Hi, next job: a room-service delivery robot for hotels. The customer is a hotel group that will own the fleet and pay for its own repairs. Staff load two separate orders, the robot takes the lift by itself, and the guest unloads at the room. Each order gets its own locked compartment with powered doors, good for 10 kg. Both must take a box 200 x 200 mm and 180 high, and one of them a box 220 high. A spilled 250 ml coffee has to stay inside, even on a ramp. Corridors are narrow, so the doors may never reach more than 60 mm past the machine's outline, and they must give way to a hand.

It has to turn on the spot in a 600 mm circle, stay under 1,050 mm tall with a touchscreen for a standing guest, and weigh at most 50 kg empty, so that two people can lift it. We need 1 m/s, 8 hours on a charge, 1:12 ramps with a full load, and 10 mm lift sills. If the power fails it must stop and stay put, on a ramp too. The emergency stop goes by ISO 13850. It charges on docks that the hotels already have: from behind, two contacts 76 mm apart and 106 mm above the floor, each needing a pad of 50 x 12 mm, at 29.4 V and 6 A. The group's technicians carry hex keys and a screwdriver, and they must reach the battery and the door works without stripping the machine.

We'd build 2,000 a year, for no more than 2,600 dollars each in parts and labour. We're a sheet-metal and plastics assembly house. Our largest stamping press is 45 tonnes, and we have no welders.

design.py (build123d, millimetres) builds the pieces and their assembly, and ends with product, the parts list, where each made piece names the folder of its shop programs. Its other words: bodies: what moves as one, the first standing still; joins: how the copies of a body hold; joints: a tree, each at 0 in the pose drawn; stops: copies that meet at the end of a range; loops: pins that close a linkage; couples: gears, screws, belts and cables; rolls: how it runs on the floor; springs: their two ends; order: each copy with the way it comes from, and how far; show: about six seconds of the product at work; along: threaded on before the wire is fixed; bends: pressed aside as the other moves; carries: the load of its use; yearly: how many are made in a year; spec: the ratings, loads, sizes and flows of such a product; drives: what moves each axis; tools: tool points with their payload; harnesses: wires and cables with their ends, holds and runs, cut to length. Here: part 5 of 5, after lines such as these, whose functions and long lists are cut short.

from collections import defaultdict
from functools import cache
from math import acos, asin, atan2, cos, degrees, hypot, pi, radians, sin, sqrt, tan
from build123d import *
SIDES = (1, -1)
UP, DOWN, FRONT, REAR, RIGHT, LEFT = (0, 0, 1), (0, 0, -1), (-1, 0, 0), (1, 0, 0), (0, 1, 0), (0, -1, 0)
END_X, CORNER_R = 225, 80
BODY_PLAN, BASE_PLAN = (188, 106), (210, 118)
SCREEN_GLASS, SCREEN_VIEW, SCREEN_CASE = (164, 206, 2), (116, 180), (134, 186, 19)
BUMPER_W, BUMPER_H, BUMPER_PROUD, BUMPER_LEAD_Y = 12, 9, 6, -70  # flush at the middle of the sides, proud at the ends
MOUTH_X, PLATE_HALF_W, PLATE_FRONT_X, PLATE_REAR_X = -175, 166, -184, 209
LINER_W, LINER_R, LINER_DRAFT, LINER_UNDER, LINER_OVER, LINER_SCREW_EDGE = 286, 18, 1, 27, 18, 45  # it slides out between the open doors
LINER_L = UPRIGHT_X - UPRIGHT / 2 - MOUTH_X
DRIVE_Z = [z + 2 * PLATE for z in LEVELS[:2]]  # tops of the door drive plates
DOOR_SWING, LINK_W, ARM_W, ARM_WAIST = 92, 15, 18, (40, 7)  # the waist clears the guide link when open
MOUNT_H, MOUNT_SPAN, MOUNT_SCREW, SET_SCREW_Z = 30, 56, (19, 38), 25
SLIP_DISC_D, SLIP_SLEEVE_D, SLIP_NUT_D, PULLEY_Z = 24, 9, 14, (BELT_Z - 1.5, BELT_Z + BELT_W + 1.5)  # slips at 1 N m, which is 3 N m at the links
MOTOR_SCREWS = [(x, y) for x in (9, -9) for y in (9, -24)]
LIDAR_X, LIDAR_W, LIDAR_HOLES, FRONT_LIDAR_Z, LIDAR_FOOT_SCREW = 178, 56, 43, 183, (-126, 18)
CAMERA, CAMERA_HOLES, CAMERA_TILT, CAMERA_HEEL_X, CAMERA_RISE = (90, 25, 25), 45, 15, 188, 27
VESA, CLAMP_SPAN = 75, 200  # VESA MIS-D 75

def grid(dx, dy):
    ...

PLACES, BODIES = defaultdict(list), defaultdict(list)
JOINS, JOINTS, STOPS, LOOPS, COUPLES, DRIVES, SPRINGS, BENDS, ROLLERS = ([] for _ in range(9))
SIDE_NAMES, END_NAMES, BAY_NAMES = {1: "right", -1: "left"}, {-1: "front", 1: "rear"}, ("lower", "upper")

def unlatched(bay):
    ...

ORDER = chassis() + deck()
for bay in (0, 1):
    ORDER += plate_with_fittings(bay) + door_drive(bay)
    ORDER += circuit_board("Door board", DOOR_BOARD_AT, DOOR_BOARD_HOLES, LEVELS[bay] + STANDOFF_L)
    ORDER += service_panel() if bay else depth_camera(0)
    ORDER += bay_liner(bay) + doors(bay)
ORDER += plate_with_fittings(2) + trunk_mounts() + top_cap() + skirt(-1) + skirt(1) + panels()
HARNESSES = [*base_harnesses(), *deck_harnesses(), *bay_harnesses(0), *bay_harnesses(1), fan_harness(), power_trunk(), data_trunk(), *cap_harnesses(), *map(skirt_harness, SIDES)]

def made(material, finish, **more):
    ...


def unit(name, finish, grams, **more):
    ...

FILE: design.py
def tapped(d, pitch, points, z0, z1, male=False):
    return [{"male": male, "d": d, "pitch": pitch, "from": [x, y, z0], "to": [x, y, z1]} for x, y in points]


def threaded(d, pitch, z0, z1, male=False):
    return tapped(d, pitch, [(0, 0)], z0, z1, male)


WHITE_ABS, GALVANISED, ALUMINIUM = made("ABS", "#f4f3ef paint"), made("galvanised steel DX51D", "zinc steel"), made("aluminium 5052-H32", "aluminium")
HUB_MOTOR = "servo hub motor 5.5 inch 24 V 150 W 5 Nm with Hall sensors, 1024-line encoder and spring-applied holding brake 6 Nm (24 V, economiser: 15 W to lift, 1.5 W held)"
CASTER = "low-profile swivel castor 75 mm, M10 stem, ball race, polyurethane tread, 30 kg"
GEARMOTOR = "worm gear motor 24 V 10 W 100:1 with Hall encoder, 6 mm D-shaft"
SLIP_PULLEY = "timing pulley 3GT, 16 teeth, on a slip hub set to 1 Nm, 6 mm bore"
PULL_SOLENOID = "pull solenoid 24 V 8 W, 10 mm stroke, 3 N over its 1 N return spring"
PANEL_COMPUTER = "8 inch touch panel computer 12 V 12 W with 4G, Wi-Fi and audio amplifier"
MICROSWITCH = "subminiature microswitch 30 V 0.1 A with leaf lever, operating point 10.7 mm"
PACK = "lithium-ion battery pack 7S10P 25.2 V 25 Ah with BMS protection, thermistor, CAN gauge and pull strap"

MADE = {
    **dict.fromkeys(["Front skirt", "Rear skirt", "Right panel", "Left panel", "Rear panel", "Top cap", "Lower leaf", "Upper leaf"], WHITE_ABS),
    **dict.fromkeys(["Lower liner", "Upper liner", "Lower jamb", "Upper jamb", "Bay sill"], made("ABS", "light grey plastic")),
    **dict.fromkeys(["Front slit liner", "Rear slit liner"], made("ABS", "#8c8c92 plastic")),
    **dict.fromkeys(["Diffuser A", "Diffuser B"], made("PC", "#c4d8ff plastic")),
    **dict.fromkeys(["Battery tray", "Battery retainer", "Base plate", "Bulkhead", "Deck", "Lower bay plate", "Lidar bracket", "Camera bracket", "Floor camera bracket",
                     "Service panel", "Screen clamp", "Drive plate", "Motor mount", "Latch slide", "Guide link", "Leaf bracket A", "Leaf bracket B"], GALVANISED),
    **dict.fromkeys(["Upper bay plate", "Roof plate"], ALUMINIUM),
    **dict.fromkeys(["Droop sleeve", "Bump sleeve"], made("rubber NR", "black rubber")),
    **dict.fromkeys(["Pivot pin", "Sector pin", "Top pin"], made("cold-heading steel C10C", "zinc steel", set=True)),
    **dict.fromkeys(["Power board", "Main board", "Door board", "Brake board", "Light board"], made("FR4", "green plastic")),
    **dict.fromkeys(["Axle clamp", "Right driven link", "Left driven link", "Top link"], made("mild steel S235", "zinc steel")),
    **dict.fromkeys(["Lower tie bar", "Upper tie bar"], made("aluminium 6061-T6", "anodised aluminium")),
    **dict.fromkeys(["Drive sector", "Idler sector", "Transfer gear"], made("acetal (POM)", "white plastic")),
    "Wheel carrier": made("aluminium 6061-T6", "aluminium"),
    "Suspension post": made("hardened shaft steel", "steel"),
    "Suspension spring": made("spring steel", "blackened steel"),
    "Upright": made("aluminium 6063-T6", "anodised aluminium"),
    "Contact block": made("PC-ABS V0", "black plastic"),
    "Contact bar": made("copper", "nickel"),
    "Screen gasket": made("foam", "black foam"),
    "Spill tray": made("PP", "dark grey plastic"),
    "Camera window": made("acrylic", "clear"),
    "Lamp window": made("acrylic", "clear"),
}

# Buttons, lidars and fan are each drawn as one piece, with what moves in them
# The machine screws carry a threadlocking patch, which their standard names leave out
BOUGHT = {
    "Motor axle": unit(HUB_MOTOR, "steel", 190),
    "Motor stator": unit(HUB_MOTOR, "steel", 400),
    "Motor winding": unit(HUB_MOTOR, "copper", 380),
    "Motor encoder": unit(HUB_MOTOR, "green plastic", 20),
    "Brake magnet": unit(HUB_MOTOR, "zinc steel", 220),
    "Brake coil": unit(HUB_MOTOR, "copper", 85),
    "Brake armature": unit(HUB_MOTOR, "steel", 220),
    "Brake lining": unit(HUB_MOTOR, "dark grey plastic", 6),
    "Motor rotor": unit(HUB_MOTOR, "black paint", 760),
    "Motor cover": unit(HUB_MOTOR, "black paint", 130),
    "Motor magnets": unit(HUB_MOTOR, "nickel", 170),
    "Motor bearing": unit(HUB_MOTOR, "steel", 30),
    "Tyre": unit(HUB_MOTOR, "black rubber", 280, material="rubber"),
    "Caster stem": unit(CASTER, "zinc steel", 70, threads=threaded(10, 1.5, 1, 17, male=True)),
    "Caster fork": unit(CASTER, "zinc steel", 130),
    "Caster wheel": unit(CASTER, "dark grey plastic", 100),
    "Door motor": unit(GEARMOTOR, "zinc steel", 165, threads=tapped(3, 0.5, MOTOR_SCREWS, 0, 6)),
    "Door motor shaft": unit(GEARMOTOR, "steel", 10),
    "Motor pulley": unit(SLIP_PULLEY, "aluminium", 4),
    "Slip hub": unit(SLIP_PULLEY, "steel", 20, threads=[{"male": False, "d": 3, "pitch": 0.5, "from": [SLIP_NUT_D / 2, 0, SET_SCREW_Z], "to": [3, 0, SET_SCREW_Z]}]),
    "Latch solenoid": unit(PULL_SOLENOID, "zinc steel", 75),
    "Latch plunger": unit(PULL_SOLENOID, "nickel", 11, threads=threaded(3, 0.5, 0, -8)),
    "Latch screw": unit("shoulder screw M4, shoulder 6 x 2.6", "zinc steel", 2.4, material="steel", threads=threaded(4, 0.7, 0, -5, male=True)),
    "Door belt": unit("timing belt 630-3GT-6", "black rubber", 9, material="rubber"),
    "End switch": unit(MICROSWITCH, "black plastic", 1.6),
    "Switch lever": unit(MICROSWITCH, "stainless steel", 0.2, material="stainless spring steel 301", flexible=True),
    "Door buffer": unit("rubber buffer 12 x 7 with a steel sleeve for an M3 screw", "black rubber", 1, material="rubber"),
    "Lower door seal": unit("self-adhesive soft foam tape 6 x 3.2, 263 long", "grey foam", 0.3, material="foam"),
    "Upper door seal": unit("self-adhesive soft foam tape 6 x 3.2, 318 long", "grey foam", 0.3, material="foam"),
    "Sill seal": unit("self-adhesive closed-cell foam tape 3 x 2.2, 284 long", "black foam", 0.3, material="foam"),
    "Slide bush": unit("flanged linear ball bushing LMH12LUU, 12 x 21 x 57", "steel", 105, material="steel"),
    "Spring seat": unit("large washer 13 x 37 x 3", "zinc steel", 22, material="steel"),
    "Post screw": unit("flanged button head socket screw M5x12", "blackened steel", 3, material="steel", threads=threaded(5, 0.8, 0, -12, male=True)),
    "Rest pin": unit("spring pin 5 x 30", "blackened steel", 3, material="spring steel"),
    "Link bush": unit("flanged polymer plain bush 6 x 8 x 4", "dark grey plastic", 0.2, material="acetal (POM)"),
    "Grommet": unit("rubber grommet 22 for a 26 mm hole", "black rubber", 2, material="rubber"),
    "Tie mount": unit("self-adhesive cable tie mount 19 x 19", "black plastic", 0.8, material="PA6"),
    "Battery pad": unit("self-adhesive foam tape 12 x 3.2, 90 long", "black foam", 0.4, material="foam"),
    "Battery": unit(PACK, "#2a4f9c plastic", 4600),
    "Battery strap": unit(PACK, "black plastic", 4, material="webbing"),
    "Servo driver": unit("two-channel hub servo driver 24 V 2 x 15 A with CAN and stop input", "black paint", 450, material="aluminium"),
    "Navigation computer": unit("fanless navigation computer 12 V 15 W with IMU", "dark grey paint", 850, material="aluminium"),
    "Screen": unit(PANEL_COMPUTER, "black plastic", 480, threads=tapped(4, 0.7, grid(VESA, VESA), -SCREEN_CASE[2], 8 - SCREEN_CASE[2])),
    "Display": unit(PANEL_COMPUTER, "#c3daf5 plastic", 110),
    "Lidar": unit("2D time-of-flight lidar 30 m, 5 V 2 W", "black plastic", 115, threads=tapped(2.5, 0.45, grid(LIDAR_HOLES, LIDAR_HOLES), 0, 7.5)),
    "Depth camera": unit("stereo depth camera 0.3 to 3 m, USB 5 V 2 W", "black plastic", 72, threads=tapped(3, 0.5, [(side * CAMERA_HOLES / 2, 0) for side in SIDES], 0, 6)),
    "Ultrasonic sensor": unit("ultrasonic sensor 5 V RS485 in a 20 mm rubber sleeve", "black rubber", 15, material="rubber"),
    "Right cliff sensor": unit("infrared cliff sensor 5 V, beam 40 degrees down, right hand", "black plastic", 5, material="PC"),
    "Left cliff sensor": unit("infrared cliff sensor 5 V, beam 40 degrees down, left hand", "black plastic", 5, material="PC"),
    "Bumper": unit("self-adhesive rubber switching edge 12 x 9, 760 long, with 8k2 end resistor", "black rubber", 85, material="rubber"),
    "Stop button": unit("emergency stop button 22 mm, latching, 2 NC 30 V 3 A, with JST XH socket", "red plastic", 30, threads=threaded(22, 1, 0, -30, male=True)),
    "Stop button nut": unit("panel nut M22x1", "black plastic", 3, threads=threaded(22, 1, 0, 5)),
    "Upper stop label": unit("self-adhesive yellow label 72 x 36.5 x 0.4 with a 30 mm hole", "#f7c600 plastic", 0.9, material="PC"),
    "Lower stop label": unit("self-adhesive round yellow label 50 x 0.4 with a 30 mm hole", "#f7c600 plastic", 0.6, material="PC"),
    "Power button": unit("momentary push button switch 16 mm, 1 NO 36 V 2 A", "stainless steel", 14, threads=threaded(16, 1, 0, -24, male=True)),
    "Release button": unit("key switch 22 mm, 3 positions, spring return, 1 NC and 2 NO 36 V 10 A, with Mini-Fit socket", "stainless steel", 45, threads=threaded(22, 1, 0, -30, male=True)),
    "Service port": unit("USB-C panel socket 16 mm with lead", "black plastic", 10, threads=threaded(16, 1, 0, -24, male=True)),
    "Button nut": unit("panel nut M16x1", "nickel", 3, threads=threaded(16, 1, 0, 3)),
    "Fan": unit("fan 60 x 60 x 15, 12 V 1.2 W", "black plastic", 35),
    "Speaker": unit("speaker 50 mm 4 ohm 3 W", "black plastic", 45),
    "Lift radio": unit("LoRa lift radio 5 V 0.5 W", "aluminium", 35),
    "Antenna": unit("self-adhesive film antenna with U.FL lead", "black plastic", 1),
    "Slot nut": unit("spring-ball T-slot nut M5 for slot 6", "zinc steel", 3.3, material="steel", threads=threaded(5, 0.8, -0.7, -4.9)),
    "Panel stud": unit("keyhole shoulder screw M4, shoulder 6 x 3.3", "zinc steel", 2.5, material="steel", threads=threaded(4, 0.7, 0, -5, male=True)),
    "Black seam screw": {"bought": "ISO7380 M5x10", "finish": "blackened steel"},
    "Panel screw": {"bought": "ISO7380 M4x10", "finish": "white paint"},
    "White seam screw": {"bought": "ISO7380 M5x10", "finish": "white paint"},
    **{name: {"bought": standard} for name, standard in {
        "Screw M3x6": "ISO7380 M3x6", "Screw M3x8": "ISO7380 M3x8", "Screw M3x10": "ISO7380 M3x10", "Screw M3x20": "ISO7380 M3x20",
        "Screw M4x8": "ISO7380 M4x8", "Screw M4x12": "ISO7380 M4x12",
        "Screw M5x8": "ISO7380 M5x8", "Screw M5x12": "ISO7380 M5x12", "Screw M5x16": "ISO7380 M5x16",
        "Clamp screw": "ISO4762 M6x20", "Bush screw": "ISO4762 M4x10", "Lidar screw": "ISO4762 M2.5x8", "Switch screw": "ISO4762 M2x10", "Set screw": "ISO4026 M3x4",
        "Tapping screw": "TAPPING 2.9x9.5", "Caster nut": "ISO7040 M10", "Contact nut": "ISO4032 M4", "Contact stud": "STUD M4x30",
        "Clinch nut M3": "CLINCH M3", "Clinch nut M4": "CLINCH M4", "Clinch nut M5": "CLINCH M5",
        "Board standoff": "STANDOFF M3x12", "Driver standoff": "STANDOFF M3x6", "Insert": "INSERT M4x6", "E-clip": "DIN6799 5", "Post clip": "DIN6799 10",
    }.items()},
}

product = {
    "name": "Two-bay hotel delivery robot",
    "yearly": 2000,
    "pieces": {**{name: {"folder": name.lower().replace(" ", "_"), **piece} for name, piece in MADE.items()}, **BOUGHT},
    "bodies": dict(BODIES),
    "joins": JOINS,
    "joints": JOINTS,
    "stops": STOPS,
    "loops": LOOPS,
    "couples": COUPLES,
    "drives": DRIVES,
    "springs": SPRINGS,
    "bends": BENDS,
    # It cruises camera end first, and only onto floor that the lower camera has seen. Elsewhere it creeps at 0.3 m/s, which the cliff sensors stop in 60 mm.
    "rolls": {"along": list(REAR), "wheels": ROLLERS},
    "tools": [{"on": f"{name.title()} liner-1", "at": [MOUTH_X + LINER_L / 2, 0, z + LINER_UNDER + 6], "payload_kg": 10} for name, z in zip(BAY_NAMES, DRIVE_Z)],
    "carries": [{"on": ["Spill tray-1"], "newtons": 100}, {"on": ["Spill tray-2"], "newtons": 100}],
    "harnesses": HARNESSES,
    "order": ORDER,
    "show": [
        {"light": True, "seconds": 0.3},
        {"move": {"roll": 600}, "seconds": 1.6},
        {"move": unlatched(1), "seconds": 0.2},
        {"move": {"upper doors": DOOR_SWING}, "seconds": 2.1},
        {"move": unlatched(0), "seconds": 0.2},
        {"move": {"lower doors": DOOR_SWING}, "seconds": 2.1},
        {"move": {"upper doors": 0, "lower doors": 0}, "seconds": 2.1},
        {"move": {"upper latch": 0, "lower latch": 0}, "seconds": 0.2},
        {"move": {"roll": 0}, "seconds": 1.6},
    ],
    "spec": {"size": [2 * (END_X + BUMPER_PROUD), 2 * BASE_PLAN[0], 923], "grams": 44000, "volts": 25.2, "watts": 78, "run_hours": 8},
}
